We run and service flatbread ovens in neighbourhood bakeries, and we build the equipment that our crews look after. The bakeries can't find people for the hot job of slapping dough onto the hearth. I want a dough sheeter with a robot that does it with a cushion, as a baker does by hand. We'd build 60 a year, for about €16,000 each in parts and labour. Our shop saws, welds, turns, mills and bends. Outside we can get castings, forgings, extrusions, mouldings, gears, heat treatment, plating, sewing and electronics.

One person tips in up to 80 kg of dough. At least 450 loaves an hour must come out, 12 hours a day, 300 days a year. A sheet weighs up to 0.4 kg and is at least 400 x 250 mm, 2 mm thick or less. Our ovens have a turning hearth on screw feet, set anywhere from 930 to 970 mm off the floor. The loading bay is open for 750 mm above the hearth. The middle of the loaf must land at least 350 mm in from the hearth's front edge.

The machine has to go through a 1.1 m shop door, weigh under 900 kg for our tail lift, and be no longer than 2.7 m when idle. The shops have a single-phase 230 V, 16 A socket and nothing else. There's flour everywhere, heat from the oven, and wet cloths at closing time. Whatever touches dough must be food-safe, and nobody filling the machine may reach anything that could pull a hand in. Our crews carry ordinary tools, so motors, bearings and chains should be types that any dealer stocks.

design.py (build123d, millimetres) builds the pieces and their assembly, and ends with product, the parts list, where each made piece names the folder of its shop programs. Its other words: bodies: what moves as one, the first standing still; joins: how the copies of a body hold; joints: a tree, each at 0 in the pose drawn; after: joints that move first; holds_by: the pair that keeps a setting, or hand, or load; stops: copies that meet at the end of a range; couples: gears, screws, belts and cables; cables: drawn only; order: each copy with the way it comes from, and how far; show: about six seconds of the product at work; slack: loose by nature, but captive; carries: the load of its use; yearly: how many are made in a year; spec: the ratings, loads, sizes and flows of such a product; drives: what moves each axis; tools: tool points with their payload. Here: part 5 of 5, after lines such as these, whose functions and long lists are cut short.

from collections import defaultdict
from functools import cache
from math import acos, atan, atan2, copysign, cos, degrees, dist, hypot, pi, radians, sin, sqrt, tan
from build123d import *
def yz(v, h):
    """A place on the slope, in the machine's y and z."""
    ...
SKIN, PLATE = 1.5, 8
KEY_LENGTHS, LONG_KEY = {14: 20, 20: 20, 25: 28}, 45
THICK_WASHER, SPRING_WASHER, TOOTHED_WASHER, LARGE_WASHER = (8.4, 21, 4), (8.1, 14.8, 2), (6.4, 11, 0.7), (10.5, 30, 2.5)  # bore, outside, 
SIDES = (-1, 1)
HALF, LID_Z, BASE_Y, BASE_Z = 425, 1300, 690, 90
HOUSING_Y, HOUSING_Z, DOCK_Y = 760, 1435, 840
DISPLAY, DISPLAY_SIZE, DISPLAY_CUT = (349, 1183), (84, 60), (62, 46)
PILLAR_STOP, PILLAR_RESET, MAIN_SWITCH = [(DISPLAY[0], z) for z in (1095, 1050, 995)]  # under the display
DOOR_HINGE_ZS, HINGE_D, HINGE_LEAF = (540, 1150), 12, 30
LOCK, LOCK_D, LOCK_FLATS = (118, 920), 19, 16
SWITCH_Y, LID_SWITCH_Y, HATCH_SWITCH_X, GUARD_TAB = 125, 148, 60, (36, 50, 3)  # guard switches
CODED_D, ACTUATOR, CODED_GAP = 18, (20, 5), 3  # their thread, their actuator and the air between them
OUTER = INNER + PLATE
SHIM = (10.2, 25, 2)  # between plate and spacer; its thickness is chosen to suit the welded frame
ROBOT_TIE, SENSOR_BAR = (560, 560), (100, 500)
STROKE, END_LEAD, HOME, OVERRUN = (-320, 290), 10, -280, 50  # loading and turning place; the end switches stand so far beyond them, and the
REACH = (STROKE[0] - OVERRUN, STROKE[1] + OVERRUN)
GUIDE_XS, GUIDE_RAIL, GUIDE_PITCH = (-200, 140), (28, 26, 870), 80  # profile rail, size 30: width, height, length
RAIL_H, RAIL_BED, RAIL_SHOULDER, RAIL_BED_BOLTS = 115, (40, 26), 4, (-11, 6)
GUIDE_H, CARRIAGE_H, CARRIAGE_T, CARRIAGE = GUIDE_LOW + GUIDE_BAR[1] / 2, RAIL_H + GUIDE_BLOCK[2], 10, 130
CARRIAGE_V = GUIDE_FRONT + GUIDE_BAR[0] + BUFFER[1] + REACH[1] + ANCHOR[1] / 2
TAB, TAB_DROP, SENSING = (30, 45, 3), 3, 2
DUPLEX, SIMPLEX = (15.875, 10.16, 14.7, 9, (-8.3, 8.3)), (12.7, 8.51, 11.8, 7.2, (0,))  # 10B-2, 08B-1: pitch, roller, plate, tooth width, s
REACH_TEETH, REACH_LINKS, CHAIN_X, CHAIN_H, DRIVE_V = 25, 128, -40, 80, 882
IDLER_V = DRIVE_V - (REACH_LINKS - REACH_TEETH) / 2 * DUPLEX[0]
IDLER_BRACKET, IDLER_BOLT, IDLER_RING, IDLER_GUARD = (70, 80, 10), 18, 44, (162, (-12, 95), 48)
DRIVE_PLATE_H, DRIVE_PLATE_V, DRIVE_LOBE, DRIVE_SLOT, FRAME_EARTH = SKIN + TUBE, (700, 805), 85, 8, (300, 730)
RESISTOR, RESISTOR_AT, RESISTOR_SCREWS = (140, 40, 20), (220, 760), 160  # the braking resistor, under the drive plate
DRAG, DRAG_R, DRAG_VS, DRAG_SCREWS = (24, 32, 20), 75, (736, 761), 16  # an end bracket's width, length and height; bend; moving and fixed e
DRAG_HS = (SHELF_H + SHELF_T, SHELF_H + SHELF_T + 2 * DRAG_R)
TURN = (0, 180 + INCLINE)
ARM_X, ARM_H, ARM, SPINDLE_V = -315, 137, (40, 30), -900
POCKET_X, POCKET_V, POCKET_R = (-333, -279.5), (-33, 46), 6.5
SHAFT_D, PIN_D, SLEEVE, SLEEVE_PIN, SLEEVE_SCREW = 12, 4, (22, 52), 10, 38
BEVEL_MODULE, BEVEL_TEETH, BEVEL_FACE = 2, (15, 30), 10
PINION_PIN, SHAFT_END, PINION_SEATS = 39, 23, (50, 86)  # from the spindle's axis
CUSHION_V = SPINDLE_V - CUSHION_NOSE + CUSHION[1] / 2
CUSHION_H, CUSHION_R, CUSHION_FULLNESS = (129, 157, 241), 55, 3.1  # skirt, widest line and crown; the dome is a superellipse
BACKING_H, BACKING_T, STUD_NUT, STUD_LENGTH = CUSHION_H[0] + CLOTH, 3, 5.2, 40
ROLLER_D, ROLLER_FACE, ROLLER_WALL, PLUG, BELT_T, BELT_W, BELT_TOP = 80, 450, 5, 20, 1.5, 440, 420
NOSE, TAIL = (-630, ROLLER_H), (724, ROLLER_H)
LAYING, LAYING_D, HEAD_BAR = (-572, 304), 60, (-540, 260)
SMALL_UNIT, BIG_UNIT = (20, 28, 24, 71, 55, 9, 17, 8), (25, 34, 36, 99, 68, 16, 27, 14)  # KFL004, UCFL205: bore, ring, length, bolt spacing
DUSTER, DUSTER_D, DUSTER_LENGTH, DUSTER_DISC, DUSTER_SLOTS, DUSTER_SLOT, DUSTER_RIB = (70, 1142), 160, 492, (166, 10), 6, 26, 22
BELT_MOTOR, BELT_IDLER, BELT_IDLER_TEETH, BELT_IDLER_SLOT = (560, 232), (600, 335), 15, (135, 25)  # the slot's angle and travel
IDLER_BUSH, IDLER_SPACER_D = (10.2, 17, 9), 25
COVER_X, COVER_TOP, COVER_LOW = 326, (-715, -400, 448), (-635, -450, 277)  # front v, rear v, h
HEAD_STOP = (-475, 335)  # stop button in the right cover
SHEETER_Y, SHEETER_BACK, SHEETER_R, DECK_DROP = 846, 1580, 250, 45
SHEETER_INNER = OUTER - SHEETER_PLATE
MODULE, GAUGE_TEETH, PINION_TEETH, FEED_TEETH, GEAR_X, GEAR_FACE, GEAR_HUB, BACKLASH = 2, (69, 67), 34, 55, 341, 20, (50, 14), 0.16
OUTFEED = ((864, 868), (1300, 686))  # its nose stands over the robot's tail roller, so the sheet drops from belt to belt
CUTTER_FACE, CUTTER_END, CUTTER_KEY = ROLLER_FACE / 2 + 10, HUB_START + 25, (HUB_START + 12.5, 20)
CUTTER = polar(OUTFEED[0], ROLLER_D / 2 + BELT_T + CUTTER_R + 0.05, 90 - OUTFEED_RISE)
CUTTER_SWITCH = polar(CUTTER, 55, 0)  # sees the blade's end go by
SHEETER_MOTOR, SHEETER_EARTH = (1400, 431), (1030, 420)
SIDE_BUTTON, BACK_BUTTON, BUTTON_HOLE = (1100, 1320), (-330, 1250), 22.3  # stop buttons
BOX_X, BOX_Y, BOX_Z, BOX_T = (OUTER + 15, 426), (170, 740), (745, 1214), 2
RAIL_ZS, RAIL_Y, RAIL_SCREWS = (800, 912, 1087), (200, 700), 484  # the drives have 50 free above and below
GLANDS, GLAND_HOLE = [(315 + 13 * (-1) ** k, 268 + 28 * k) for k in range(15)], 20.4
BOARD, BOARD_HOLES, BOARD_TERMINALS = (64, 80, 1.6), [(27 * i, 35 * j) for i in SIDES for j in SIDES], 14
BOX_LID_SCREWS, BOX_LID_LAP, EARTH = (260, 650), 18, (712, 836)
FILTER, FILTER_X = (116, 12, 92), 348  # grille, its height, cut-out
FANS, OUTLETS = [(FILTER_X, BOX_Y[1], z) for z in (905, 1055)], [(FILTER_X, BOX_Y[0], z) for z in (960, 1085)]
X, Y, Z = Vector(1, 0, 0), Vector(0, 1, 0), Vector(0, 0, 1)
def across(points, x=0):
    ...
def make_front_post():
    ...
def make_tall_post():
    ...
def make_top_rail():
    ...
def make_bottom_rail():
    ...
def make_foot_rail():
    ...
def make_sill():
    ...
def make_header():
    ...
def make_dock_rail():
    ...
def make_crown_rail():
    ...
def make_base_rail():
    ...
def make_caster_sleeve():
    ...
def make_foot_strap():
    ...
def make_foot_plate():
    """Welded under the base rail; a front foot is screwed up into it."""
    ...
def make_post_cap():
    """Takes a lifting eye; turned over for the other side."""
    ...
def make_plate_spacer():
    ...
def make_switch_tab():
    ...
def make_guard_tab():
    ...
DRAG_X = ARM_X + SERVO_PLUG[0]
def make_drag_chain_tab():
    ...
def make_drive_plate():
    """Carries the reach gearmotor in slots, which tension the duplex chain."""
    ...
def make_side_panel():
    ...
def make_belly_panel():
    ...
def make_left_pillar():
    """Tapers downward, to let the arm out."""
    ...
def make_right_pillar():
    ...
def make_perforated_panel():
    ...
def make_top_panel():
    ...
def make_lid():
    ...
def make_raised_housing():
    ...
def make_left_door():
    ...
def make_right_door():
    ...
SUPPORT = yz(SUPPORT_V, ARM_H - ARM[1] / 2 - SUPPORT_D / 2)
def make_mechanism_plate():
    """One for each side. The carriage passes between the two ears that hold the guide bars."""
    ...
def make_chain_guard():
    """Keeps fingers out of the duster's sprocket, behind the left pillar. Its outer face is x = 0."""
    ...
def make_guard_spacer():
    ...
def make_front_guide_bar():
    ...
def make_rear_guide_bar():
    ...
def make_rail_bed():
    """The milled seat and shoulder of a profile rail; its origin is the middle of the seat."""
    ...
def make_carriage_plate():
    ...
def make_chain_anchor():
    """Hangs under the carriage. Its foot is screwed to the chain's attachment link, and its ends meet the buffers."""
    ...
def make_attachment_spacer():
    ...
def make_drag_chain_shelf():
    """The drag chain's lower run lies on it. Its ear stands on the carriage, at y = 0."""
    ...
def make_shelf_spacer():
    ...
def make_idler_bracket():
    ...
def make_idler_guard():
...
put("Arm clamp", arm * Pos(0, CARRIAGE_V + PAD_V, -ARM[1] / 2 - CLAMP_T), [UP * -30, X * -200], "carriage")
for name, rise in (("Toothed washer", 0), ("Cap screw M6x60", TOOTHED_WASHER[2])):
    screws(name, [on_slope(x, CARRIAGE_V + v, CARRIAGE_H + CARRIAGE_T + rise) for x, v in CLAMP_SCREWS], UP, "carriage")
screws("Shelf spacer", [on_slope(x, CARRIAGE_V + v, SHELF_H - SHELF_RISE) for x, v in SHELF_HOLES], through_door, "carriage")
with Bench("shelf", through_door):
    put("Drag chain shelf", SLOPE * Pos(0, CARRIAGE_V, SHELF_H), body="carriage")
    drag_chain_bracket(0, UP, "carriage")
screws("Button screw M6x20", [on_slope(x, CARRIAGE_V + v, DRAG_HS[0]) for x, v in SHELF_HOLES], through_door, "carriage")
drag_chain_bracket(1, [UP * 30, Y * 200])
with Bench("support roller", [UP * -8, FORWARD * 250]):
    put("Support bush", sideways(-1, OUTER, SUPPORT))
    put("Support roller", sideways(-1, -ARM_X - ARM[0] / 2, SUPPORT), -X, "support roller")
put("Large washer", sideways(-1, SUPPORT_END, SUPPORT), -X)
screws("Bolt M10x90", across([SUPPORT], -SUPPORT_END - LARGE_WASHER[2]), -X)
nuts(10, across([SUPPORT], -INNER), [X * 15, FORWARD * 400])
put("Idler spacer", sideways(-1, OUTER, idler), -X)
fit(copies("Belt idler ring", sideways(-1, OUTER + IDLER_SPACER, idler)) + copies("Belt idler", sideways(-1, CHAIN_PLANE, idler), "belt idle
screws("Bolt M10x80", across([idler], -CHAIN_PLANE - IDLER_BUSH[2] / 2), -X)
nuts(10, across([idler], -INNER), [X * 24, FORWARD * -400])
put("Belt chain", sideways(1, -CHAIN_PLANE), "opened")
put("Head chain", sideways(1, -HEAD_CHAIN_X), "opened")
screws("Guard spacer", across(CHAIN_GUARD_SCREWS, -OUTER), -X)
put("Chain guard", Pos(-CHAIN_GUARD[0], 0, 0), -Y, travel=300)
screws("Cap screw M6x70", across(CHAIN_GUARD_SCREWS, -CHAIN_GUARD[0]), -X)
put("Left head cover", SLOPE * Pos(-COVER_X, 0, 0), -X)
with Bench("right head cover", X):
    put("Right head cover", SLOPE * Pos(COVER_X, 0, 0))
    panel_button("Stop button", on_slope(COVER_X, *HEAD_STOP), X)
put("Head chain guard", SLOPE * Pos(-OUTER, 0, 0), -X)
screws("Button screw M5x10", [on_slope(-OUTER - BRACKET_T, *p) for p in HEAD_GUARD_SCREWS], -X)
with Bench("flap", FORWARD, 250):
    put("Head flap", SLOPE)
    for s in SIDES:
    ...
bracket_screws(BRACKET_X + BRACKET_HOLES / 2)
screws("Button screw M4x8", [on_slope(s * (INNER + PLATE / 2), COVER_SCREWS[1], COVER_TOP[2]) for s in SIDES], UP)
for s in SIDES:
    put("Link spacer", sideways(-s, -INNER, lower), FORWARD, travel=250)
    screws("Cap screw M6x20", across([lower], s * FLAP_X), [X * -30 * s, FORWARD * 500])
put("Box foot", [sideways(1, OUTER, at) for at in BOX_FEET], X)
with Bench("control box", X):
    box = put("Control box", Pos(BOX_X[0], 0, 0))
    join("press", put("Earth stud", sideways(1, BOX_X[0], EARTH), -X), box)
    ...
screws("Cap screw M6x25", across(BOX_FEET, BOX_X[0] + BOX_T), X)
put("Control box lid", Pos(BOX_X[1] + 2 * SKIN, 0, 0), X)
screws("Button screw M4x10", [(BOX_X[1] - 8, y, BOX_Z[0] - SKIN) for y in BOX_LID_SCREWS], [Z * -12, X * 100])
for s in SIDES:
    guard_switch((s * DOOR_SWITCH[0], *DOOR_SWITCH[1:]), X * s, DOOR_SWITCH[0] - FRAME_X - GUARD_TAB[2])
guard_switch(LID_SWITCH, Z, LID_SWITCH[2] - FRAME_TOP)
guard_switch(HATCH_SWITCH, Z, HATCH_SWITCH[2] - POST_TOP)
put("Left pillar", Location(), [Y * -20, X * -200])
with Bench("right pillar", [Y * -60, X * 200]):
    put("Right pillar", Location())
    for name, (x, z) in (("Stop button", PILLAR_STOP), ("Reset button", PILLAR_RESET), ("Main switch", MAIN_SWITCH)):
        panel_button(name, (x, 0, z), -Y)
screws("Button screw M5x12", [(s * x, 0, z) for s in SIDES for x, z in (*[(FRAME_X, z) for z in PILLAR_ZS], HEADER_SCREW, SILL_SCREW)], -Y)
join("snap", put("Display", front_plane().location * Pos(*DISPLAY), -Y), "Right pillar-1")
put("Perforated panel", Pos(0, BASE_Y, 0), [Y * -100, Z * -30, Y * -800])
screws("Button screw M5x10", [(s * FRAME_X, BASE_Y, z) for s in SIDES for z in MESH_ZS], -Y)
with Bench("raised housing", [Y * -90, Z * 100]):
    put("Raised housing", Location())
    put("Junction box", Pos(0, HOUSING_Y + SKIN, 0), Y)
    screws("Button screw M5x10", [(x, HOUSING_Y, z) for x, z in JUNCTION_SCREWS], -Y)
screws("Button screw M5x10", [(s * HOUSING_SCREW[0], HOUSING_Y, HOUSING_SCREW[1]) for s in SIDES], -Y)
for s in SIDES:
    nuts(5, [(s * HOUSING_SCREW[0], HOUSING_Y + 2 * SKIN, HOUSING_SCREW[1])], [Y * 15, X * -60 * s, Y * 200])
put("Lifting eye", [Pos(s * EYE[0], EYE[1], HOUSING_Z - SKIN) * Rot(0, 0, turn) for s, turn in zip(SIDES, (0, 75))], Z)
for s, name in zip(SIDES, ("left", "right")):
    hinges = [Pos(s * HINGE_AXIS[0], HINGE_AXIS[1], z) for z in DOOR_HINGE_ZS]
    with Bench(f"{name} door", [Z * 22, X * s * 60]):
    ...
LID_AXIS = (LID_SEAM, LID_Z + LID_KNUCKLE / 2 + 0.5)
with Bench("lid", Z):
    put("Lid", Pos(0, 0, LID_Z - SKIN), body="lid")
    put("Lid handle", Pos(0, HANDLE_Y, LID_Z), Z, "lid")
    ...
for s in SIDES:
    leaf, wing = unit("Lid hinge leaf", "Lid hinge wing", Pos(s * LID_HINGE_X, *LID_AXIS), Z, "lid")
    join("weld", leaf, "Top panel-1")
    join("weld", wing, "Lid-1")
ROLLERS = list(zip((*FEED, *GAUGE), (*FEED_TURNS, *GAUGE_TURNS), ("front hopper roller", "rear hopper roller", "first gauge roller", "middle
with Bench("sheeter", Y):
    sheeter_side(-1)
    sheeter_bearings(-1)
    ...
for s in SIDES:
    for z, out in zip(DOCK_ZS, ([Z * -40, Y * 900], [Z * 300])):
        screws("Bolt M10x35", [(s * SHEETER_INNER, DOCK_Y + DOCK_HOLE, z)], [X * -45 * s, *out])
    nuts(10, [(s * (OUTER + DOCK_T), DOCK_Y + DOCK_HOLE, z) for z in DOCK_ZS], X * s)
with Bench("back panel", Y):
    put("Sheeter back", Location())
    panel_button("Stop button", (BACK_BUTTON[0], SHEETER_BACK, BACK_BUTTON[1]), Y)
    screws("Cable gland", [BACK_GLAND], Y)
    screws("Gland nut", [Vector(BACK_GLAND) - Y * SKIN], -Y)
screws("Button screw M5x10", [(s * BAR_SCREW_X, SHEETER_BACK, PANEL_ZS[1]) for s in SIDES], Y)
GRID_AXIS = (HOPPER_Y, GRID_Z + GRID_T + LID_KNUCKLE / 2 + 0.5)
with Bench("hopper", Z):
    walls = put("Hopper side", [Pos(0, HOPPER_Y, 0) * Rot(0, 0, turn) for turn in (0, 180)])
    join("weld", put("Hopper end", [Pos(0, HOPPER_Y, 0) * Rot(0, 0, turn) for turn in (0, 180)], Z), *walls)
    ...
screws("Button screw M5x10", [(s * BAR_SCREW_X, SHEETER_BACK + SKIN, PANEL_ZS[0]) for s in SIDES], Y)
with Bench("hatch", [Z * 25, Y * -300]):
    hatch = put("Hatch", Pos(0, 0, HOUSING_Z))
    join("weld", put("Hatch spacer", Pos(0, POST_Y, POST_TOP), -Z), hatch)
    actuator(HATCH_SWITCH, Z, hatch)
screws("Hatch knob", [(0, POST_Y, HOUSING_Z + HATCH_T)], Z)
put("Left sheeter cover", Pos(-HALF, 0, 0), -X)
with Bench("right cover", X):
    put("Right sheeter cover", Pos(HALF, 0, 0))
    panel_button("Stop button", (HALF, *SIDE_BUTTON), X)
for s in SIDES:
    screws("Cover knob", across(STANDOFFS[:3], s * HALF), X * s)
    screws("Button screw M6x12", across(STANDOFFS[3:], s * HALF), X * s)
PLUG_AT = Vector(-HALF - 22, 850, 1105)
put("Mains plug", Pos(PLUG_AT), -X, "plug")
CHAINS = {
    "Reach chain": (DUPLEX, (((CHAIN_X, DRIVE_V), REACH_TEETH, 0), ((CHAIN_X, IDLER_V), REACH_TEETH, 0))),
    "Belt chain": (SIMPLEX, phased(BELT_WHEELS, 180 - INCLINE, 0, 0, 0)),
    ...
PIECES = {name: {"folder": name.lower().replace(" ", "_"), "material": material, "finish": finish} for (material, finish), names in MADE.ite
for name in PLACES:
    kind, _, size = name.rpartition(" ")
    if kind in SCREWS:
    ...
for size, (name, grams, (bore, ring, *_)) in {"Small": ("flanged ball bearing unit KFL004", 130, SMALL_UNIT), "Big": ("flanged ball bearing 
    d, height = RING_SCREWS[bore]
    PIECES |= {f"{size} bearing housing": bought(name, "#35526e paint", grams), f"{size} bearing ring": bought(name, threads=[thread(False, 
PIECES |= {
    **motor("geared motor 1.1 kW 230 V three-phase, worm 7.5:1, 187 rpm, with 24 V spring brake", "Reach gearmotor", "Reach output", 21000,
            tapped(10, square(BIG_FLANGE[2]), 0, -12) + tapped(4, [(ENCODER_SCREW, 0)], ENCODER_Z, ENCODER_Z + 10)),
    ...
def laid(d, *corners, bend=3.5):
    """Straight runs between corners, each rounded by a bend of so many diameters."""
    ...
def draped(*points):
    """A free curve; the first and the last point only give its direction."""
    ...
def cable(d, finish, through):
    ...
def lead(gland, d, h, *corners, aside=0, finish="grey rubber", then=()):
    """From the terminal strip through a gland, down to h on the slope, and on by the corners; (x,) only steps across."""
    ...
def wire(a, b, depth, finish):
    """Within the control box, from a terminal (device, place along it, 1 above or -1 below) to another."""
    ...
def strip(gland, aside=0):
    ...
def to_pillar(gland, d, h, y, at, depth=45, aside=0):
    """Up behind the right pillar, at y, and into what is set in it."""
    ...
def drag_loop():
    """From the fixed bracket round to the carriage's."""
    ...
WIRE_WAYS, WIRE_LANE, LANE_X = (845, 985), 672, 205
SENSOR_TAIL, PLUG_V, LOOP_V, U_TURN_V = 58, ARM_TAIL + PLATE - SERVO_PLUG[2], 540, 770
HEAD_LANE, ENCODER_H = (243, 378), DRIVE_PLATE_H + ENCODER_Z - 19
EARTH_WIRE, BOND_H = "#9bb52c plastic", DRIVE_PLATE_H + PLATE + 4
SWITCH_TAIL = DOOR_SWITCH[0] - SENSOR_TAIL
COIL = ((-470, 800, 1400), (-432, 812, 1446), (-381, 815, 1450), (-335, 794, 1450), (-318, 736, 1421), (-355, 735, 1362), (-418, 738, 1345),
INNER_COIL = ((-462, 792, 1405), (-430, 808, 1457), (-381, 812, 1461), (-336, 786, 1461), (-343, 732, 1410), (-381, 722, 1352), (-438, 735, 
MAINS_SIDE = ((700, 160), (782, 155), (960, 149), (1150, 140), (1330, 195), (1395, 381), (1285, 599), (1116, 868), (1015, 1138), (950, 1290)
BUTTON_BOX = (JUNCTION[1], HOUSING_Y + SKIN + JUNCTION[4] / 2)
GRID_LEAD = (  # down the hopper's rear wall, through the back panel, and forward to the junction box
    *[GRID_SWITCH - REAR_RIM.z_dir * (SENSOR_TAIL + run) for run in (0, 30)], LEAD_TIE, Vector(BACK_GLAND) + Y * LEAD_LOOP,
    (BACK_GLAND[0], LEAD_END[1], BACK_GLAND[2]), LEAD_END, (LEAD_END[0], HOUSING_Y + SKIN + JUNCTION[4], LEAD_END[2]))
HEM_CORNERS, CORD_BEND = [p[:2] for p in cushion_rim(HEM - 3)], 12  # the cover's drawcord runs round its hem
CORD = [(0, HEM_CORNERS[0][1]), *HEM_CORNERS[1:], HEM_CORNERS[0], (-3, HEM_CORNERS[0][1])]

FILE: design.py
# Supply rails
#   230 V single phase, 16 A: plug, mains lead (gland 15, counted from the front), main switch (gland 2), breaker (C16, 30 mA). From there to the 24 V supply, and by the
#   contactor and a branch breaker each (reach C10, belt C4, sheeter C6, servo C2) to the four drives. With all four at their ratings it draws 3400 W, and as the inverters
#   correct their power factor, 15 A. In the cycle the sheeter rests while the arm lays and turns.
#   24 V, 4 A, from the power supply: PLC, display, safety relay, contactor coil, the servo drive's control, both brakes, the box's two fans, switches, sensors and encoders; 3 A in all.
#   Earth: mains lead, terminal strip, and from there to the box's stud and, by gland 10, to a screw each on the frame and the sheeter. Each motor's cable has its earth core.
# Loads, each by a gland and the terminal strip
#   Reach motor, 4.6 A, 7 A peak: reach inverter; screened 4 x 1.5 mm2, gland 12. Its brake, 24 V 0.9 A: brake board, a pair in the same cable.
#   Reach encoder: PLC counter; braking resistor with its thermal switch: reach inverter; gland 11. Front end, home and rear end switch: PLC inputs; glands 5 and 9.
#   Turn-over servo, 1.6 A, 4.8 A peak, and its absolute encoder: servo drive. Its brake, 24 V 0.3 A: brake relay. One hybrid cable, gland 14, through the drag chain.
#   The PLC lets the carriage move only while that encoder reads the cushion flat.
#   Belt motor, 1.9 A: belt inverter; gland 8. Its encoder: PLC counter; gland 7. Sheeter motor, 3.3 A: sheeter inverter; gland 13.
# Stop circuit
#   Four stop buttons (pillar, gland 3; head, gland 7; the sheeter's two, by the junction box) and five coded guard switches (right door and lid, gland 4; left door, gland 6;
#   hatch and hopper flap, by the junction box) lie in series in both channels of the safety relay; the reset button comes by gland 3. The relay's contacts drop the safe torque off of all
#   four drives, the contactor, and the 24 V of brake board and brake relay, so both brakes close; a fifth contact tells the PLC.
#   Beyond an end switch the PLC stops the slide and shuts its brake; at full speed the buffers take what is left.
CABLES = [
    to_pillar(0, 6, 130, 115, DISPLAY, 38),
    to_pillar(1, 10, 105, 86, MAIN_SWITCH),
    to_pillar(2, 5, 125, 98, PILLAR_RESET, aside=-2.8),
    to_pillar(2, 5, 115, 106, PILLAR_STOP, aside=2.8),
    lead(3, 5, 100, (335, SWITCH_Y, 670), (335, *DOOR_SWITCH[1:]), (SWITCH_TAIL, *DOOR_SWITCH[1:]), aside=-2.8),
    lead(3, 5, 90, (*LID_SWITCH[:2], 660), Vector(LID_SWITCH) - Z * SENSOR_TAIL, aside=2.8),
    *[lead(gland, 5, h, (SLIDE_SWITCH_X,), on_slope(SLIDE_SWITCH_X, v, h), on_slope(SLIDE_SWITCH_X, v, CARRIAGE_H - SENSING - SENSOR_TAIL), aside=aside)
      for v, gland, h, aside in zip(SLIDE_SWITCH_VS, (4, 8, 8), (72, 72, 62), (-2.8, -2.8, 2.8))],
    lead(4, 5, 82, (280, 150, 660), (280, 150, 1228), on_slope(0, SENSOR_BAR[0], 600), on_slope(0, SENSOR_BAR[0], SENSOR_BAR[1] - 30 + SENSOR_TAIL), aside=2.8),
    lead(5, 8, 140, (LANE_X,), (LANE_X, 18, 925), (40, 18, 905), (-112, 18, 882), (-224, 18, 869), (-337, 18, 872), (-337, SWITCH_Y, 990), (-337, *DOOR_SWITCH[1:]), (-SWITCH_TAIL, *DOOR_SWITCH[1:]),
         finish="white plastic"),
    lead(6, 5, 135, HEAD_LANE[:1], on_slope(HEAD_LANE[0], 415, HEAD_LANE[1]), on_slope(HEAD_LANE[0], HEAD_STOP[0], HEAD_LANE[1]), on_slope(HEAD_LANE[0], *HEAD_STOP), on_slope(COVER_X - 45, *HEAD_STOP), aside=-2.8),
    lead(6, 5, 150, (LANE_X,), on_slope(LANE_X, 415, 272), on_slope(-87, 415, 272), aside=2.8),
    lead(7, 9, 150, (LANE_X,), on_slope(LANE_X, 441, 272), on_slope(-87, 441, 272), finish="black rubber"),
    lead(9, 7, 190, (350, BUTTON_BOX[1], 690), (350, BUTTON_BOX[1], 1380), (*BUTTON_BOX, 1380), aside=2.2),
    cable(5, "grey rubber", laid(5, Vector(HATCH_SWITCH) - Z * SENSOR_TAIL, (*HATCH_SWITCH[:2], 1357), (HATCH_SWITCH_X, HOUSING_Y + SKIN + JUNCTION[4], 1357))),
    cable(6, "grey rubber", laid(6, *GRID_LEAD)),
    cable(5, "grey rubber", laid(5, (*BUTTON_BOX, 1362), (200, BUTTON_BOX[1], 1362), (340, 870, 1345), (340, *SIDE_BUTTON), (HALF - 45, *SIDE_BUTTON))),
    cable(5, "grey rubber", laid(5, (JUNCTION[0], BUTTON_BOX[1], 1362), (-200, BUTTON_BOX[1], 1362), (BACK_BUTTON[0], 870, 1345), (BACK_BUTTON[0], 1450, 1345), (BACK_BUTTON[0], 1490, BACK_BUTTON[1]),
                                 (BACK_BUTTON[0], SHEETER_BACK - 45, BACK_BUTTON[1]))),
    cable(5, "grey rubber", laid(5, (*BUTTON_BOX, 1398), (310, BUTTON_BOX[1], 1398), (310, BUTTON_BOX[1], 1285), (310, CUTTER_SWITCH[0], 1285), (310, *CUTTER_SWITCH), (BELT_W / 2 + SENSING + SENSOR_TAIL, *CUTTER_SWITCH))),
    lead(9, 4, 62, on_slope(FRAME_EARTH[0], DRIVE_PLATE_V[0] - 40, BOND_H), on_slope(FRAME_EARTH[0], FRAME_EARTH[1] - 5, BOND_H), aside=-3.6, finish=EARTH_WIRE),
    cable(4, EARTH_WIRE, laid(4, on_slope(FRAME_EARTH[0], FRAME_EARTH[1] + 5, BOND_H), on_slope(FRAME_EARTH[0], 850, BOND_H), (FRAME_EARTH[0], 915, SHEETER_EARTH[1]),
                              (OUTER + 4, 960, SHEETER_EARTH[1]), (OUTER + 4, SHEETER_EARTH[0] - 5, SHEETER_EARTH[1]))),
    lead(10, 5, 78, on_slope(350, 830, 78), on_slope(350, 830, ENCODER_H), on_slope(100, 830, ENCODER_H), on_slope(30, DRIVE_V, ENCODER_H), on_slope(CHAIN_X + 29, DRIVE_V, ENCODER_H), aside=2.8),
    lead(10, 5, 68, on_slope(335, 818, 68), on_slope(335, 818, 28), on_slope(335, RESISTOR_AT[1], 28), on_slope(RESISTOR_AT[0] + RESISTOR[0] / 2, RESISTOR_AT[1], 28), aside=-2.8, finish="white rubber"),
    lead(11, 11, 95, on_slope(320, 975, 80), on_slope(200, 975, 70), on_slope(120, 1050, 60), on_slope(120, 1050, DRIVE_PLATE_H - BIG_WORM[3] + 47), finish="black rubber"),
    lead(12, 9, 115, on_slope(352, 880, 115), (352, 975, 505), (215, 975, 505), (215, 1045, 440), (215, 1045, 255), (SHEETER_INNER - BIG_WORM[3], 1125, 255), (SHEETER_INNER - BIG_WORM[3], 1196, 255), finish="black rubber"),
    lead(13, 9, 228, (GLANDS[13][0], 900, 697), (-280, 900, 697), on_slope(DRAG_X, 850, DRAG_HS[1] + DRAG[2] / 2), on_slope(DRAG_X, DRAG_VS[1], DRAG_HS[1] + DRAG[2] / 2), finish="orange rubber",
         then=[*drag_loop(), *[["carriage", on_slope(DRAG_X, v, h), way] for v, h, way in ((U_TURN_V, DRAG_HS[0] + DRAG[2] / 2, -FORWARD), (U_TURN_V, ARM_H, FORWARD), (PLUG_V, ARM_H, FORWARD))]]),
    cable(DRAG[2], "black plastic", drag_loop()),
    cable(3, "white fabric", [["cushion", *rest] for _, *rest in laid(3, *[on_slope(x, CUSHION_V + v, CUSHION_H[0] - 1.5) for x, v in CORD], bend=CORD_BEND)]),
    lead(14, 9, 135, on_slope(374, 825, 135), on_slope(374, 825, 0), (374, 770, 330), (374, 770, 60), (-200, 770, 60), finish="black rubber",
         then=[*draped((-200, 770, 60), (-290, 712, 64), (-330, 676, 84), (-372, 672, 112), (-412, 672, 150), *across(MAINS_SIDE, -HALF - 9), (-462, 835, 1350), *COIL, *INNER_COIL,
                       PLUG_AT + Vector(-4, -8, 45), PLUG_AT), ["plug", PLUG_AT, -Z]]),
    wire(strip(14), strip(1, 6), 22, "brown plastic"),
    wire(strip(1, -6), ("Breaker", 0, -1), 30, "brown plastic"),
    wire(("Breaker", -8, 1), ("Contactor", -10, 1), 30, "brown plastic"),
    wire(("Breaker", 8, 1), ("Power supply", 0, 1), 40, "brown plastic"),
    wire(("Contactor", 12, -1), ("Branch breakers", 32, -1), 50, "black plastic"),
    *[wire(("Branch breakers", 22 - 16 * k, -1), (name, -12, -1), 46 + 4 * k, "black plastic") for k, name in enumerate(DRIVES)],
    *[wire((name, 12, -1), strip(gland), 12 + 4 * k, "black plastic") for k, (name, gland) in enumerate(zip(DRIVES, (11, 7, 12, 13)))],
    wire(("Reach inverter", 32, -1), strip(10), 46, "black plastic"),
    *[wire(("Power supply", 8, -1), (name, along, -1), depth, "blue plastic") for name, along, depth in (("Safety relay", -16, 36), ("PLC", -40, 40))],
    wire(("Power supply", 20, 1), ("Servo drive", 17, -1), 43, "blue plastic"),
    wire(("Safety relay", -16, 1), ("Contactor", 12, 1), 35, "blue plastic"),
    wire(("Safety relay", -6, -1), strip(9), 32, "blue plastic"),
    *[wire(("Safety relay", 0, 1), (name, 6, -1), 62, "yellow plastic") for name in DRIVES],
    *[wire(("Safety relay", 12, -1), (name, along, -1), depth, "yellow plastic") for name, along, depth in (("Board carrier", -BOARD_TERMINALS, 27), ("Brake relay", -4, 44), ("PLC", -20, 48))],
    wire(("PLC", 0, -1), strip(4), 28, "blue plastic"),
    *[wire(("PLC", 45 if name != "Servo drive" else -45, 1), (name, 0, -1), 10, "grey plastic") for name in DRIVES],
    wire(("PLC", 40, -1), ("Board carrier", 0, -1), 27, "blue plastic"),
    wire(("Board carrier", BOARD_TERMINALS, -1), strip(11, -12), 27, "blue plastic"),
    wire(("Servo drive", -17, -1), ("Brake relay", 0, 1), 36, "blue plastic"),
    wire(("Brake relay", 4, -1), strip(13, -6), 38, "blue plastic"),
    *[cable(3, "blue plastic", laid(3, *[(BOX_X[0] + 36 + 2 * s, *at) for at in (
        (DEVICE_AT["Power supply"][0] - 10, RAIL_ZS[1] + DEVICES["Power supply"][2] / 2), (DEVICE_AT["Power supply"][0] - 10, WIRE_WAYS[1]), (y - 20, WIRE_WAYS[1]), (y - 20, z - s * FILTER[2] / 2))]))
      for s, (_, y, z) in zip(SIDES, FANS)],
    cable(3, EARTH_WIRE, laid(3, *across([(DEVICE_AT["Terminal strip"][0] + DEVICES["Terminal strip"][1] / 2, RAIL_ZS[0]), (EARTH[0], RAIL_ZS[0]), (EARTH[0], EARTH[1] - 3)], BOX_X[0] + 14)))]


def roller_joint(body, at):
    return {"name": body, "type": "hinge", "on": "frame", "moves": body, "at": (0, *at), "axis": X}


def chained(follower, driver, sprockets, chain):
    return {"follows": follower, "drive": driver, "between": sprockets, "belt": f"{chain}-1"}


def geared(follower, driver, gears, ratio):
    return {"follows": follower, "drive": driver, "between": gears, "ratio": ratio}


def sheeter_chain(follower, driver, side, chain):
    return chained(follower, driver, [DRIVEN[follower, side], DRIVEN[driver, side]], chain)


# One loaf. The sheeter gives one turn of the cutter, with the belt at the sheet's speed, and stops at the cutter's switch. The belt then runs on with the cushion.
SHEET_TURN = 360 * GAUGE_TEETH[1] / PINION_TEETH * CUTTER_WHEELS[1][1] / CUTTER_WHEELS[0][1]
FEED_TURN = SHEET_TURN * OUTFEED_WHEELS[0][1] / OUTFEED_WHEELS[1][1]
LAYING_TURN = degrees((STROKE[1] - STROKE[0]) / (ROLLER_D / 2 + BELT_T))


if __name__ == "__main__":
    assembly = Compound(children=[
        PLACES["Crown rail"][0] * make_crown_rail(),  # Crown rail-1
        *[place * make_tall_post() for place in PLACES["Tall post"]],  # Tall post
        *[place * make_dock_rail() for place in PLACES["Dock rail"]],  # Dock rail
        *[place * make_foot_rail() for place in PLACES["Foot rail"]],  # Foot rail
        PLACES["Base rail"][0] * make_base_rail(),  # Base rail-1
        *[place * make_top_rail() for place in PLACES["Top rail"]],  # Top rail
        *[place * make_bottom_rail() for place in PLACES["Bottom rail"]],  # Bottom rail
        PLACES["Drive plate"][0] * make_drive_plate(),  # Drive plate-1
        *[place * make_front_post() for place in PLACES["Front post"]],  # Front post
        PLACES["Sill"][0] * make_sill(),  # Sill-1
        PLACES["Header"][0] * make_header(),  # Header-1
        PLACES["Belly panel"][0] * make_belly_panel(),  # Belly panel-1
        *[place * make_foot_strap() for place in PLACES["Foot strap"]],  # Foot strap
        *[place * make_foot_plate() for place in PLACES["Foot plate"]],  # Foot plate
        *[place * make_post_cap() for place in PLACES["Post cap"]],  # Post cap
        *[place * make_plate_spacer() for place in PLACES["Plate spacer"]],  # Plate spacer
        *[place * make_switch_tab() for place in PLACES["Switch tab"]],  # Switch tab
        *[place * make_side_panel() for place in PLACES["Side panel"]],  # Side panel
        PLACES["Top panel"][0] * make_top_panel(),  # Top panel-1
        *[place * make_caster_sleeve() for place in PLACES["Caster sleeve"]],  # Caster sleeve
        *[place * make_docking_bracket() for place in PLACES["Docking bracket"]],  # Docking bracket
        *[place * make_mechanism_plate() for place in PLACES["Mechanism plate"]],  # Mechanism plate
        *[place * make_jack_lug() for place in PLACES["Jack lug"]],  # Jack lug
        *[place * make_guard_tab() for place in PLACES["Guard tab"]],  # Guard tab
        PLACES["Drag chain tab"][0] * make_drag_chain_tab(),  # Drag chain tab-1
        PLACES["Drag chain shelf"][0] * make_drag_chain_shelf(),  # Drag chain shelf-1
        *[place * make_shelf_spacer() for place in PLACES["Shelf spacer"]],  # Shelf spacer
        PLACES["Idler spacer"][0] * make_idler_spacer(),  # Idler spacer-1
        *[place * make_chain_tensioner() for place in PLACES["Chain tensioner"]],  # Chain tensioner
        PLACES["Front guide bar"][0] * make_front_guide_bar(),  # Front guide bar-1
        *[place * make_rail_bed() for place in PLACES["Rail bed"]],  # Rail bed
        PLACES["Rear guide bar"][0] * make_rear_guide_bar(),  # Rear guide bar-1
        *[place * make_buffer() for place in PLACES["Buffer"]],  # Buffer
        PLACES["Carriage plate"][0] * make_carriage_plate(),  # Carriage plate-1
        PLACES["Chain anchor"][0] * make_chain_anchor(),  # Chain anchor-1
        *[place * make_attachment_spacer() for place in PLACES["Attachment spacer"]],  # Attachment spacer
        PLACES["Idler bracket"][0] * make_idler_bracket(),  # Idler bracket-1
        PLACES["Idler guard"][0] * make_idler_guard(),  # Idler guard-1
        *[place * make_roller_shell() for place in PLACES["Roller shell"]],  # Roller shell
        PLACES["Anvil shell"][0] * make_anvil_shell(),  # Anvil shell-1
        *[place * make_roller_drive_end() for place in PLACES["Roller drive end"]],  # Roller drive end
        *[place * make_roller_idle_end() for place in PLACES["Roller idle end"]],  # Roller idle end
        PLACES["Duster shaft"][0] * make_duster_shaft(),  # Duster shaft-1
        *[place * make_duster_disc() for place in PLACES["Duster disc"]],  # Duster disc
        PLACES["Duster shell"][0] * make_duster_shell(),  # Duster shell-1
        PLACES["Duster cover"][0] * make_duster_cover(),  # Duster cover-1
        PLACES["Sensor bar"][0] * make_sensor_bar(),  # Sensor bar-1
        *[place * make_tie_bar() for place in PLACES["Tie bar"]],  # Tie bar
        PLACES["Belt bed"][0] * make_belt_bed(),  # Belt bed-1
        *[place * make_head_beam() for place in PLACES["Head beam"]],  # Head beam
        *[place * make_head_cheek() for place in PLACES["Head cheek"]],  # Head cheek
        PLACES["Laying roller"][0] * make_laying_roller(),  # Laying roller-1
        PLACES["Head chain"][0] * make_chain(*CHAINS["Head chain"]),  # Head chain-1
        *[place * make_guard_spacer() for place in PLACES["Guard spacer"]],  # Guard spacer
        PLACES["Chain guard"][0] * make_chain_guard(),  # Chain guard-1
        PLACES["Arm tube"][0] * make_arm_tube(),  # Arm tube-1
        PLACES["Arm pad"][0] * make_arm_pad(),  # Arm pad-1
        PLACES["Arm clamp"][0] * make_arm_clamp(),  # Arm clamp-1
        PLACES["Nose flange"][0] * make_nose_flange(),  # Nose flange-1
        PLACES["Servo flange"][0] * make_servo_flange(),  # Servo flange-1
        PLACES["Spindle block"][0] * make_spindle_block(),  # Spindle block-1
        PLACES["Turn shaft"][0] * make_turn_shaft(),  # Turn shaft-1
        PLACES["Bearing spacer"][0] * make_bearing_spacer(),  # Bearing spacer-1

        PLACES["Spindle crank"][0] * make_spindle_crank(),  # Spindle crank-1
        PLACES["Spindle"][0] * make_spindle(),  # Spindle-1
        *[place * make_cushion_rib() for place in PLACES["Cushion rib"]],  # Cushion rib
        PLACES["Holder tray"][0] * make_holder_tray(),  # Holder tray-1
        PLACES["Holder top"][0] * make_holder_top(),  # Holder top-1
        PLACES["Holder guard"][0] * make_holder_guard(),  # Holder guard-1
        PLACES["Cushion backing"][0] * make_cushion_backing(),  # Cushion backing-1
        PLACES["Cushion pad"][0] * make_cushion_pad(),  # Cushion pad-1
        PLACES["Cushion felt"][0] * make_cushion_felt(),  # Cushion felt-1
        PLACES["Cushion cover"][0] * make_cushion_cover(),  # Cushion cover-1
        PLACES["Support bush"][0] * make_support_bush(),  # Support bush-1
        PLACES["Support roller"][0] * make_support_roller(),  # Support roller-1
        PLACES["Left head cover"][0] * make_left_head_cover(),  # Left head cover-1
        PLACES["Right head cover"][0] * make_right_head_cover(),  # Right head cover-1
        PLACES["Head chain guard"][0] * make_head_chain_guard(),  # Head chain guard-1
        PLACES["Head flap"][0] * make_head_flap(),  # Head flap-1
        *[place * make_flap_link() for place in PLACES["Flap link"]],  # Flap link
        *[place * make_flap_bracket() for place in PLACES["Flap bracket"]],  # Flap bracket
        *[place * make_link_spacer() for place in PLACES["Link spacer"]],  # Link spacer
        *[place * make_box_foot() for place in PLACES["Box foot"]],  # Box foot
        PLACES["Control box"][0] * make_control_box(),  # Control box-1
        PLACES["Brake board"][0] * make_brake_board(),  # Brake board-1
        PLACES["Control box lid"][0] * make_control_box_lid(),  # Control box lid-1
        PLACES["Left pillar"][0] * make_left_pillar(),  # Left pillar-1
        PLACES["Right pillar"][0] * make_right_pillar(),  # Right pillar-1
        PLACES["Perforated panel"][0] * make_perforated_panel(),  # Perforated panel-1
        PLACES["Raised housing"][0] * make_raised_housing(),  # Raised housing-1
        PLACES["Left door"][0] * make_left_door(),  # Left door-1
        PLACES["Right door"][0] * make_right_door(),  # Right door-1
        PLACES["Lid"][0] * make_lid(),  # Lid-1
        *[place * make_sheeter_plate() for place in PLACES["Sheeter plate"]],  # Sheeter plate
        *[place * make_cover_standoff() for place in PLACES["Cover standoff"]],  # Cover standoff
        *[place * make_skid() for place in PLACES["Skid"]],  # Skid
        *[place * make_sheeting_shell() for place in PLACES["Sheeting shell"]],  # Sheeting shell
        *[place * make_sheeting_gear_end() for place in PLACES["Sheeting gear end"]],  # Sheeting gear end
        *[place * make_sheeting_chain_end() for place in PLACES["Sheeting chain end"]],  # Sheeting chain end
        *[place * make_sheeting_drive_end() for place in PLACES["Sheeting drive end"]],  # Sheeting drive end
        PLACES["Cutter shaft"][0] * make_cutter_shaft(),  # Cutter shaft-1
        PLACES["Cutter blade"][0] * make_cutter_blade(),  # Cutter blade-1
        *[place * make_square_bar() for place in PLACES["Square bar"]],  # Square bar
        *[place * make_scraper() for place in PLACES["Scraper"]],  # Scraper
        *[place * make_sheeter_tie_bar() for place in PLACES["Sheeter tie bar"]],  # Sheeter tie bar
        *[place * make_hopper_gear() for place in PLACES["Hopper gear"]],  # Hopper gear
        PLACES["First gauge gear"][0] * make_first_gauge_gear(),  # First gauge gear-1
        PLACES["Middle gauge gear"][0] * make_middle_gauge_gear(),  # Middle gauge gear-1
        *[place * make_gauge_pinion() for place in PLACES["Gauge pinion"]],  # Gauge pinion
        PLACES["Sheeter back"][0] * make_sheeter_back(),  # Sheeter back-1
        *[place * make_hopper_side() for place in PLACES["Hopper side"]],  # Hopper side
        *[place * make_hopper_end() for place in PLACES["Hopper end"]],  # Hopper end
        PLACES["Sheeter deck"][0] * make_sheeter_deck(),  # Sheeter deck-1
        PLACES["Hopper grid"][0] * make_hopper_grid(),  # Hopper grid-1
        PLACES["Hopper flap"][0] * make_hopper_flap(),  # Hopper flap-1
        PLACES["Hatch"][0] * make_hatch(),  # Hatch-1
        PLACES["Hatch spacer"][0] * make_hatch_spacer(),  # Hatch spacer-1
        PLACES["Left sheeter cover"][0] * make_left_sheeter_cover(),  # Left sheeter cover-1
        PLACES["Right sheeter cover"][0] * make_right_sheeter_cover(),  # Right sheeter cover-1
        *[place * make_door_hinge_pin() for place in PLACES["Door hinge pin"]],  # Door hinge pin
        *[place * make_rivet_nut(5) for place in PLACES["Rivet nut M5"]],  # Rivet nut M5
        PLACES["Rivet nut M6"][0] * make_rivet_nut(6),  # Rivet nut M6-1
        *[place * make_ring(*TOOTHED_WASHER) for place in PLACES["Toothed washer"]],  # Toothed washer
        *[place * make_caster_fork() for place in PLACES["Caster fork"]],  # Caster fork
        *[place * make_caster_wheel() for place in PLACES["Caster wheel"]],  # Caster wheel
        PLACES["Reach gearmotor"][0] * make_reach_gearmotor(),  # Reach gearmotor-1
        PLACES["Reach output"][0] * make_reach_output(),  # Reach output-1
        PLACES["Encoder"][0] * make_encoder(),  # Encoder-1
        PLACES["Encoder hub"][0] * make_encoder_hub(),  # Encoder hub-1
        PLACES["Drive sprocket"][0] * make_drive_sprocket(),  # Drive sprocket-1
        *[place * make_cable_gland() for place in PLACES["Cable gland"]],  # Cable gland
        *[place * make_lock_nut(20) for place in PLACES["Gland nut"]],  # Gland nut
        *[place * make_ring(*THICK_WASHER) for place in PLACES["Thick washer"]],  # Thick washer
        *[place * make_ring(*LARGE_WASHER) for place in PLACES["Large washer"]],  # Large washer
        *[place * make_flanged_housing(SMALL_UNIT) for place in PLACES["Small bearing housing"]],  # Small bearing housing
        *[place * make_unit_ring(SMALL_UNIT) for place in PLACES["Small bearing ring"]],  # Small bearing ring
        *[place * make_ring(*SPRING_WASHER) for place in PLACES["Spring washer"]],  # Spring washer
        PLACES["Belt gearmotor"][0] * make_belt_gearmotor(),  # Belt gearmotor-1
        PLACES["Belt output"][0] * make_belt_output(),  # Belt output-1
        *[place * make_guide_rail() for place in PLACES["Guide rail"]],  # Guide rail
        *[place * make_guide_block() for place in PLACES["Guide block"]],  # Guide block
        *[place * make_barrel_sensor() for place in PLACES["Proximity switch"]],  # Proximity switch
        *[place * make_lock_nut(12) for place in PLACES["Sensor nut"]],  # Sensor nut
        *[place * make_barrel_sensor(CODED_D) for place in PLACES["Guard switch"]],  # Guard switch
        *[place * make_lock_nut(CODED_D) for place in PLACES["Guard switch nut"]],  # Guard switch nut
        *[place * make_pin(*ACTUATOR) for place in PLACES["Guard actuator"]],  # Guard actuator
        *[place * make_ring(*SHIM) for place in PLACES["Shim"]],  # Shim
        *[place * make_attachment_plate() for place in PLACES["Attachment plate"]],  # Attachment plate
        *[place * make_drag_chain_bracket() for place in PLACES["Drag chain bracket"]],  # Drag chain bracket
        PLACES["Belt idler ring"][0] * make_ring(*IDLER_BUSH),  # Belt idler ring-1
        PLACES["Belt idler"][0] * make_belt_idler(),  # Belt idler-1
        PLACES["Idler ring"][0] * make_ring(16.2, 26, IDLER_RING),  # Idler ring-1
        PLACES["Idler sprocket"][0] * make_idler_sprocket(),  # Idler sprocket-1
        PLACES["Sieve"][0] * make_sieve(),  # Sieve-1
        PLACES["Photocell"][0] * make_barrel_sensor(),  # Photocell-1
        PLACES["Transfer belt"][0] * make_belt((yz(*NOSE), yz(*TAIL))),  # Transfer belt-1
        *[place * make_key(20) for place in PLACES["Key 6x6x20"]],  # Key 6x6x20
        *[place * make_sprocket(17, 20) for place in PLACES["Sprocket 17 teeth bore 20"]],  # Sprocket 17 teeth bore 20
        PLACES["Sprocket 25 teeth bore 20"][0] * make_sprocket(25, 20),  # Sprocket 25 teeth bore 20-1
        *[place * make_sprocket(13, 20) for place in PLACES["Sprocket 13 teeth bore 20"]],  # Sprocket 13 teeth bore 20
        PLACES["Reach chain"][0] * make_chain(*CHAINS["Reach chain"]),  # Reach chain-1
        PLACES["Belt chain"][0] * make_chain(*CHAINS["Belt chain"]),  # Belt chain-1
        *[place * make_pin(6, 16) for place in PLACES["Dowel"]],  # Dowel
        *[place * make_inner_ring("6201") for place in PLACES["Bearing 6201 inner"]],  # Bearing 6201 inner
        *[place * make_outer_ring("6201") for place in PLACES["Bearing 6201 outer"]],  # Bearing 6201 outer
        PLACES["Bearing 6004 inner"][0] * make_inner_ring("6004"),  # Bearing 6004 inner-1
        PLACES["Bearing 6004 outer"][0] * make_outer_ring("6004"),  # Bearing 6004 outer-1
        PLACES["Pinion spacer"][0] * make_ring(12.2, 16, PINION_SEATS[0] - POCKET_V[1]),  # Pinion spacer-1
        PLACES["Bevel pinion"][0] * make_bevel_pinion(),  # Bevel pinion-1
        PLACES["Shaft coupling"][0] * make_shaft_coupling(),  # Shaft coupling-1
        *[place * make_pin(PIN_D, 20) for place in PLACES["Pin"]],  # Pin
        PLACES["Bevel wheel"][0] * make_bevel_wheel(),  # Bevel wheel-1
        PLACES["Bearing 6906 inner"][0] * make_inner_ring("6906"),  # Bearing 6906 inner-1
        PLACES["Bearing 6906 outer"][0] * make_outer_ring("6906"),  # Bearing 6906 outer-1
        PLACES["Circlip"][0] * make_circlip(),  # Circlip-1
        PLACES["Servo gearmotor"][0] * make_servo_gearmotor(),  # Servo gearmotor-1
        PLACES["Servo output"][0] * make_servo_output(),  # Servo output-1
        *[place * make_pin(6, STUD_LENGTH) for place in PLACES["Stud"]],  # Stud
        *[place * make_wing_nut() for place in PLACES["Wing nut"]],  # Wing nut
        PLACES["Earth stud"][0] * make_pin(6, 20),  # Earth stud-1
        *[place * make_rivet_nut(4) for place in PLACES["Rivet nut M4"]],  # Rivet nut M4
        *[place * make_din_rail() for place in PLACES["DIN rail"]],  # DIN rail
        PLACES["Terminal strip"][0] * make_device("Terminal strip"),  # Terminal strip-1
        PLACES["Breaker"][0] * make_device("Breaker"),  # Breaker-1
        PLACES["Contactor"][0] * make_device("Contactor"),  # Contactor-1
        PLACES["Power supply"][0] * make_device("Power supply"),  # Power supply-1
        PLACES["Safety relay"][0] * make_device("Safety relay"),  # Safety relay-1
        PLACES["PLC"][0] * make_device("PLC"),  # PLC-1
        PLACES["Board carrier"][0] * make_device("Board carrier"),  # Board carrier-1
        PLACES["Reach inverter"][0] * make_device("Reach inverter"),  # Reach inverter-1
        PLACES["Brake relay"][0] * make_device("Brake relay"),  # Brake relay-1
        PLACES["Branch breakers"][0] * make_device("Branch breakers"),  # Branch breakers-1
        PLACES["Brake resistor"][0] * make_brake_resistor(),  # Brake resistor-1
        PLACES["Belt inverter"][0] * make_device("Belt inverter"),  # Belt inverter-1
        PLACES["Sheeter inverter"][0] * make_device("Sheeter inverter"),  # Sheeter inverter-1
        PLACES["Servo drive"][0] * make_device("Servo drive"),  # Servo drive-1
        *[place * make_filter(fan=True) for place in PLACES["Filter fan"]],  # Filter fan
        *[place * make_filter(fan=False) for place in PLACES["Outlet filter"]],  # Outlet filter
        PLACES["Display"][0] * make_display(),  # Display-1
        PLACES["Junction box"][0] * make_junction_box(),  # Junction box-1
        *[place * make_lifting_eye() for place in PLACES["Lifting eye"]],  # Lifting eye
        *[place * make_levelling_foot() for place in PLACES["Levelling foot"]],  # Levelling foot
        *[place * make_door_hinge_barrel() for place in PLACES["Door hinge barrel"]],  # Door hinge barrel
        *[place * make_lock_housing() for place in PLACES["Lock housing"]],  # Lock housing
        *[place * make_lock_barrel() for place in PLACES["Lock barrel"]],  # Lock barrel
        *[place * make_lock_nut(LOCK_D) for place in PLACES["Lock nut"]],  # Lock nut
        *[place * make_lock_cam() for place in PLACES["Lock cam"]],  # Lock cam
        PLACES["Lid handle"][0] * make_lid_handle(),  # Lid handle-1
        *[place * make_lid_stop() for place in PLACES["Lid stop"]],  # Lid stop
        *[place * make_lid_hinge_leaf() for place in PLACES["Lid hinge leaf"]],  # Lid hinge leaf
        *[place * make_lid_hinge_wing() for place in PLACES["Lid hinge wing"]],  # Lid hinge wing
        *[place * make_caster_fork(brake=True) for place in PLACES["Braked caster fork"]],  # Braked caster fork
        *[place * make_caster_wheel() for place in PLACES["Braked caster wheel"]],  # Braked caster wheel
        *[place * make_flanged_housing(BIG_UNIT) for place in PLACES["Big bearing housing"]],  # Big bearing housing
        *[place * make_unit_ring(BIG_UNIT) for place in PLACES["Big bearing ring"]],  # Big bearing ring
        PLACES["Sheeter gearmotor"][0] * make_sheeter_gearmotor(),  # Sheeter gearmotor-1
        PLACES["Sheeter output"][0] * make_sheeter_output(),  # Sheeter output-1
        PLACES["Outfeed belt"][0] * make_belt(OUTFEED),  # Outfeed belt-1
        *[place * make_key(25) for place in PLACES["Key 8x7x28"]],  # Key 8x7x28
        *[place * make_key(25, LONG_KEY) for place in PLACES["Key 8x7x45"]],  # Key 8x7x45
        PLACES["Torque limiter"][0] * make_torque_limiter(),  # Torque limiter-1
        *[place * make_motor_sprocket() for place in PLACES["Motor sprocket"]],  # Motor sprocket
        *[place * make_sprocket(17, 25) for place in PLACES["Sprocket 17 teeth bore 25"]],  # Sprocket 17 teeth bore 25
        PLACES["Sprocket 25 teeth bore 25"][0] * make_sprocket(25, 25),  # Sprocket 25 teeth bore 25-1
        PLACES["Key 8x7x20"][0] * make_key(25, CUTTER_KEY[1]),  # Key 8x7x20-1
        PLACES["Motor chain"][0] * make_chain(*CHAINS["Motor chain"]),  # Motor chain-1
        PLACES["Hopper chain"][0] * make_chain(*CHAINS["Hopper chain"]),  # Hopper chain-1
        PLACES["Cutter chain"][0] * make_chain(*CHAINS["Cutter chain"]),  # Cutter chain-1
        PLACES["Outfeed chain"][0] * make_chain(*CHAINS["Outfeed chain"]),  # Outfeed chain-1
        *[place * make_stop_button() for place in PLACES["Stop button"]],  # Stop button
        PLACES["Reset button"][0] * make_reset_button(),  # Reset button-1
        PLACES["Main switch"][0] * make_main_switch(),  # Main switch-1
        *[place * make_lock_nut(22) for place in PLACES["Button nut"]],  # Button nut
        PLACES["Hatch knob"][0] * make_knob(45),  # Hatch knob-1
        *[place * make_knob(12) for place in PLACES["Cover knob"]],  # Cover knob
        PLACES["Mains plug"][0] * make_mains_plug(),  # Mains plug-1
        *[place * make_screw("ISO4017", 10, 20) for place in PLACES["Bolt M10x20"]],  # Bolt M10x20
        *[place * make_screw("ISO4017", 10, 25) for place in PLACES["Bolt M10x25"]],  # Bolt M10x25
        *[place * make_screw("ISO4017", 10, 30) for place in PLACES["Bolt M10x30"]],  # Bolt M10x30
        *[place * make_screw("ISO4017", 10, 35) for place in PLACES["Bolt M10x35"]],  # Bolt M10x35
        *[place * make_screw("ISO4017", 10, 50) for place in PLACES["Bolt M10x50"]],  # Bolt M10x50
        *[place * make_screw("ISO4017", 10, 80) for place in PLACES["Bolt M10x80"]],  # Bolt M10x80
        PLACES["Bolt M10x90"][0] * make_screw("ISO4017", 10, 90),  # Bolt M10x90-1
        *[place * make_screw("ISO4017", 14, 30) for place in PLACES["Bolt M14x30"]],  # Bolt M14x30
        PLACES["Bolt M16x70"][0] * make_screw("ISO4017", 16, 70),  # Bolt M16x70-1
        *[place * make_screw("ISO4017", 8, 20) for place in PLACES["Bolt M8x20"]],  # Bolt M8x20
        *[place * make_screw("ISO4017", 8, 25) for place in PLACES["Bolt M8x25"]],  # Bolt M8x25
        *[place * make_screw("ISO7380", 3, 8) for place in PLACES["Button screw M3x8"]],  # Button screw M3x8
        *[place * make_screw("ISO7380", 4, 10) for place in PLACES["Button screw M4x10"]],  # Button screw M4x10
        *[place * make_screw("ISO7380", 4, 8) for place in PLACES["Button screw M4x8"]],  # Button screw M4x8
        *[place * make_screw("ISO7380", 5, 10) for place in PLACES["Button screw M5x10"]],  # Button screw M5x10
        *[place * make_screw("ISO7380", 5, 12) for place in PLACES["Button screw M5x12"]],  # Button screw M5x12
        *[place * make_screw("ISO7380", 5, 6) for place in PLACES["Button screw M5x6"]],  # Button screw M5x6
        *[place * make_screw("ISO7380", 6, 12) for place in PLACES["Button screw M6x12"]],  # Button screw M6x12
        *[place * make_screw("ISO4762", 10, 20) for place in PLACES["Cap screw M10x20"]],  # Cap screw M10x20
        PLACES["Cap screw M4x10"][0] * make_screw("ISO4762", 4, 10),  # Cap screw M4x10-1
        *[place * make_screw("ISO4762", 4, 12) for place in PLACES["Cap screw M4x12"]],  # Cap screw M4x12
        PLACES["Cap screw M5x16"][0] * make_screw("ISO4762", 5, 16),  # Cap screw M5x16-1
        *[place * make_screw("ISO4762", 5, 20) for place in PLACES["Cap screw M5x20"]],  # Cap screw M5x20
        *[place * make_screw("ISO4762", 6, 12) for place in PLACES["Cap screw M6x12"]],  # Cap screw M6x12
        *[place * make_screw("ISO4762", 6, 20) for place in PLACES["Cap screw M6x20"]],  # Cap screw M6x20
        *[place * make_screw("ISO4762", 6, 60) for place in PLACES["Cap screw M6x60"]],  # Cap screw M6x60
        *[place * make_screw("ISO4762", 6, 25) for place in PLACES["Cap screw M6x25"]],  # Cap screw M6x25
        *[place * make_screw("ISO4762", 5, 50) for place in PLACES["Cap screw M5x50"]],  # Cap screw M5x50
        *[place * make_screw("ISO4762", 8, 16) for place in PLACES["Cap screw M8x16"]],  # Cap screw M8x16
        *[place * make_screw("ISO7380", 6, 20) for place in PLACES["Button screw M6x20"]],  # Button screw M6x20
        *[place * make_screw("ISO10642", 5, 16) for place in PLACES["Countersunk screw M5x16"]],  # Countersunk screw M5x16
        *[place * make_screw("ISO4762", 6, 70) for place in PLACES["Cap screw M6x70"]],  # Cap screw M6x70
        *[place * make_screw("ISO4762", 6, 8) for place in PLACES["Cap screw M6x8"]],  # Cap screw M6x8
        *[place * make_screw("ISO4762", 8, 20) for place in PLACES["Cap screw M8x20"]],  # Cap screw M8x20
        *[place * make_screw("ISO4762", 8, 25) for place in PLACES["Cap screw M8x25"]],  # Cap screw M8x25
        *[place * make_screw("ISO4762", 8, 40) for place in PLACES["Cap screw M8x40"]],  # Cap screw M8x40
        *[place * make_nut(10) for place in PLACES["Nut M10"]],  # Nut M10
        *[place * make_nut(12) for place in PLACES["Nut M12"]],  # Nut M12
        PLACES["Nut M16"][0] * make_nut(16),  # Nut M16-1
        *[place * make_nut(4) for place in PLACES["Nut M4"]],  # Nut M4
        *[place * make_nut(5) for place in PLACES["Nut M5"]],  # Nut M5
        *[place * make_nut(6) for place in PLACES["Nut M6"]],  # Nut M6
        *[place * make_nut(8) for place in PLACES["Nut M8"]],  # Nut M8
        *[place * make_screw("ISO4026", 4, 4) for place in PLACES["Set screw M4x4"]],  # Set screw M4x4
        *[place * make_screw("ISO4026", 5, 5) for place in PLACES["Set screw M5x5"]],  # Set screw M5x5
        PLACES["Set screw M6x10"][0] * make_screw("ISO4026", 6, 10),  # Set screw M6x10-1
        *[place * make_screw("ISO4026", 6, 6) for place in PLACES["Set screw M6x6"]],  # Set screw M6x6
    ])

product = {
    "name": "Flatbread cushion robot with dough sheeter",
    "yearly": 60,
    "pieces": PIECES,
    "bodies": dict(BODIES),
    "joins": JOINS,

    "joints": [
        {"name": "reach", "type": "slide", "on": "frame", "moves": "carriage", "at": on_slope(GUIDE_XS[0], CARRIAGE_V, RAIL_H + GUIDE_RAIL[1] / 2), "axis": FORWARD, "range": REACH},
        {"name": "turn-over", "type": "hinge", "on": "carriage", "moves": "cushion", "at": (ARM_X, *SPINDLE), "axis": X, "range": TURN, "after": {"reach": STROKE[1]}},
        {"name": "turn shaft", "type": "hinge", "on": "carriage", "moves": "turn shaft", "at": on_slope(ARM_X, SPINDLE_V + PINION_SEATS[0], ARM_H), "axis": FORWARD},
        *[{"name": body, "type": "hinge", "on": "frame", "moves": body, "at": on_slope(CHAIN_X, v, CHAIN_H), "axis": UP} for body, v in (("reach drive", DRIVE_V), ("reach idler", IDLER_V))],
        *[roller_joint(body, yz(*at)) for body, at in (("tail roller", TAIL), ("nose roller", NOSE), ("laying roller", LAYING), ("belt drive", BELT_MOTOR), ("belt idler", BELT_IDLER))],
        *[roller_joint(body, at) for body, at in (("support roller", SUPPORT), ("duster", DUSTER), ("cutter", CUTTER), ("sheeter drive", SHEETER_MOTOR), *zip(("outfeed nose", "outfeed tail"), OUTFEED))],
        *[roller_joint(body, at) for at, _, body in ROLLERS],
        # The plug only hangs on its lead
        {"name": "plug", "type": "ball", "on": "frame", "moves": "plug", "at": PLUG_AT, "axis": Z, "slack": True},
        {"name": "lid", "type": "hinge", "on": "frame", "moves": "lid", "at": (0, *LID_AXIS), "axis": -X, "range": (0, 152), "holds_by": "hand"},
        {"name": "hopper flap", "type": "hinge", "on": "frame", "moves": "hopper flap", "at": (0, *GRID_AXIS), "axis": X, "range": (0, 181), "holds_by": "hand"},
        *[joint for s, name in zip(SIDES, ("left", "right")) for joint in (
            {"name": f"{name} door", "type": "hinge", "on": "frame", "moves": f"{name} door", "at": (s * HINGE_AXIS[0], HINGE_AXIS[1], DOOR_HINGE_ZS[0]), "axis": Z * s, "range": (0, 180 if s > 0 else 138),
             "after": {f"{name} lock": 90}, "holds_by": "hand"},
            {"name": f"{name} lock", "type": "hinge", "on": f"{name} door", "moves": f"{name} lock", "at": (s * HALF, *LOCK), "axis": X, "range": (0, 90), "holds_by": "hand"})]],
    "stops": [{"joint": "reach", "at": at, "between": ["Chain anchor-1", buffer]} for at, buffer in zip(REACH, ("Buffer-2", "Buffer-1"))],
    "couples": [
        chained("reach drive", "reach", ["Drive sprocket-1", "Attachment plate-1"], "Reach chain") | {"ratio": 360 / (REACH_TEETH * DUPLEX[0])},
        chained("reach idler", "reach drive", ["Idler sprocket-1", "Drive sprocket-1"], "Reach chain"),
        {"follows": "support roller", "drive": "reach", "between": ["Support roller-1", "Arm tube-1"], "friction": True},
        geared("turn shaft", "turn-over", ["Bevel pinion-1", "Bevel wheel-1"], BEVEL_TEETH[1] / BEVEL_TEETH[0]),
        chained("belt drive", "tail roller", belt_sprockets[:2], "Belt chain"),
        chained("duster", "tail roller", belt_sprockets[:0:-1], "Belt chain"),
        chained("belt idler", "tail roller", ["Belt idler-1", belt_sprockets[1]], "Belt chain") | {"crossed": True},
        chained("nose roller", "tail roller", ["Roller shell-2", "Roller shell-1"], "Transfer belt"),
        chained("laying roller", "nose roller", head_sprockets[::-1], "Head chain"),
        sheeter_chain("sheeter drive", "last gauge roller", 1, "Motor chain"),
        geared("middle gauge roller", "last gauge roller", ["Middle gauge gear-1", "Gauge pinion-2"], -PINION_TEETH / GAUGE_TEETH[1]),
        geared("first gauge roller", "middle gauge roller", ["First gauge gear-1", "Gauge pinion-1"], -PINION_TEETH / GAUGE_TEETH[0]),
        sheeter_chain("rear hopper roller", "first gauge roller", 1, "Hopper chain"),
        geared("front hopper roller", "rear hopper roller", ["Hopper gear-1", "Hopper gear-2"], -1),
        sheeter_chain("cutter", "middle gauge roller", -1, "Cutter chain"),
        sheeter_chain("outfeed tail", "last gauge roller", -1, "Outfeed chain"),
        chained("outfeed nose", "outfeed tail", ["Anvil shell-1", "Roller shell-3"], "Outfeed belt")],
    "drives": [
        {"joint": "reach", "by": ["Reach gearmotor-1", "Reach output-1"], "rated": 750, "peak": 1100, "speed": 1200, "brake": True},
        {"joint": "turn-over", "by": ["Servo gearmotor-1", "Servo output-1"], "rated": 23, "peak": 30, "speed": 450, "brake": True},
        {"joint": "tail roller", "by": ["Belt gearmotor-1", "Belt output-1"], "rated": 30, "peak": 45, "speed": 558},
        {"joint": "last gauge roller", "by": ["Sheeter gearmotor-1", "Sheeter output-1"], "rated": 140, "peak": 210, "speed": 210}],
    "tools": [{"on": "Cushion cover-1", "at": on_slope(0, CUSHION_V, CUSHION_H[2]), "payload_kg": 0.4}],
    "carries": [{"on": ["Hopper end-1", "Hopper end-2"], "newtons": 785}],  # 80 kg of dough
    "cables": CABLES,
    "order": STEPS[0],
    "show": [
        {"move": {"reach": STROKE[0], "last gauge roller": SHEET_TURN, "tail roller": FEED_TURN}, "seconds": 2.4, "steady": True},
        {"move": {"reach": STROKE[1], "tail roller": FEED_TURN + LAYING_TURN}, "seconds": 1.8, "steady": True},
        {"move": {"turn-over": TURN[1]}, "seconds": 0.9},
        {"move": {"turn-over": 0}, "seconds": 0.9},
        {"move": {"reach": 0}, "seconds": 0.5}],
    "spec": {"grams": 750000, "volts": 230, "watts": 3400},
}
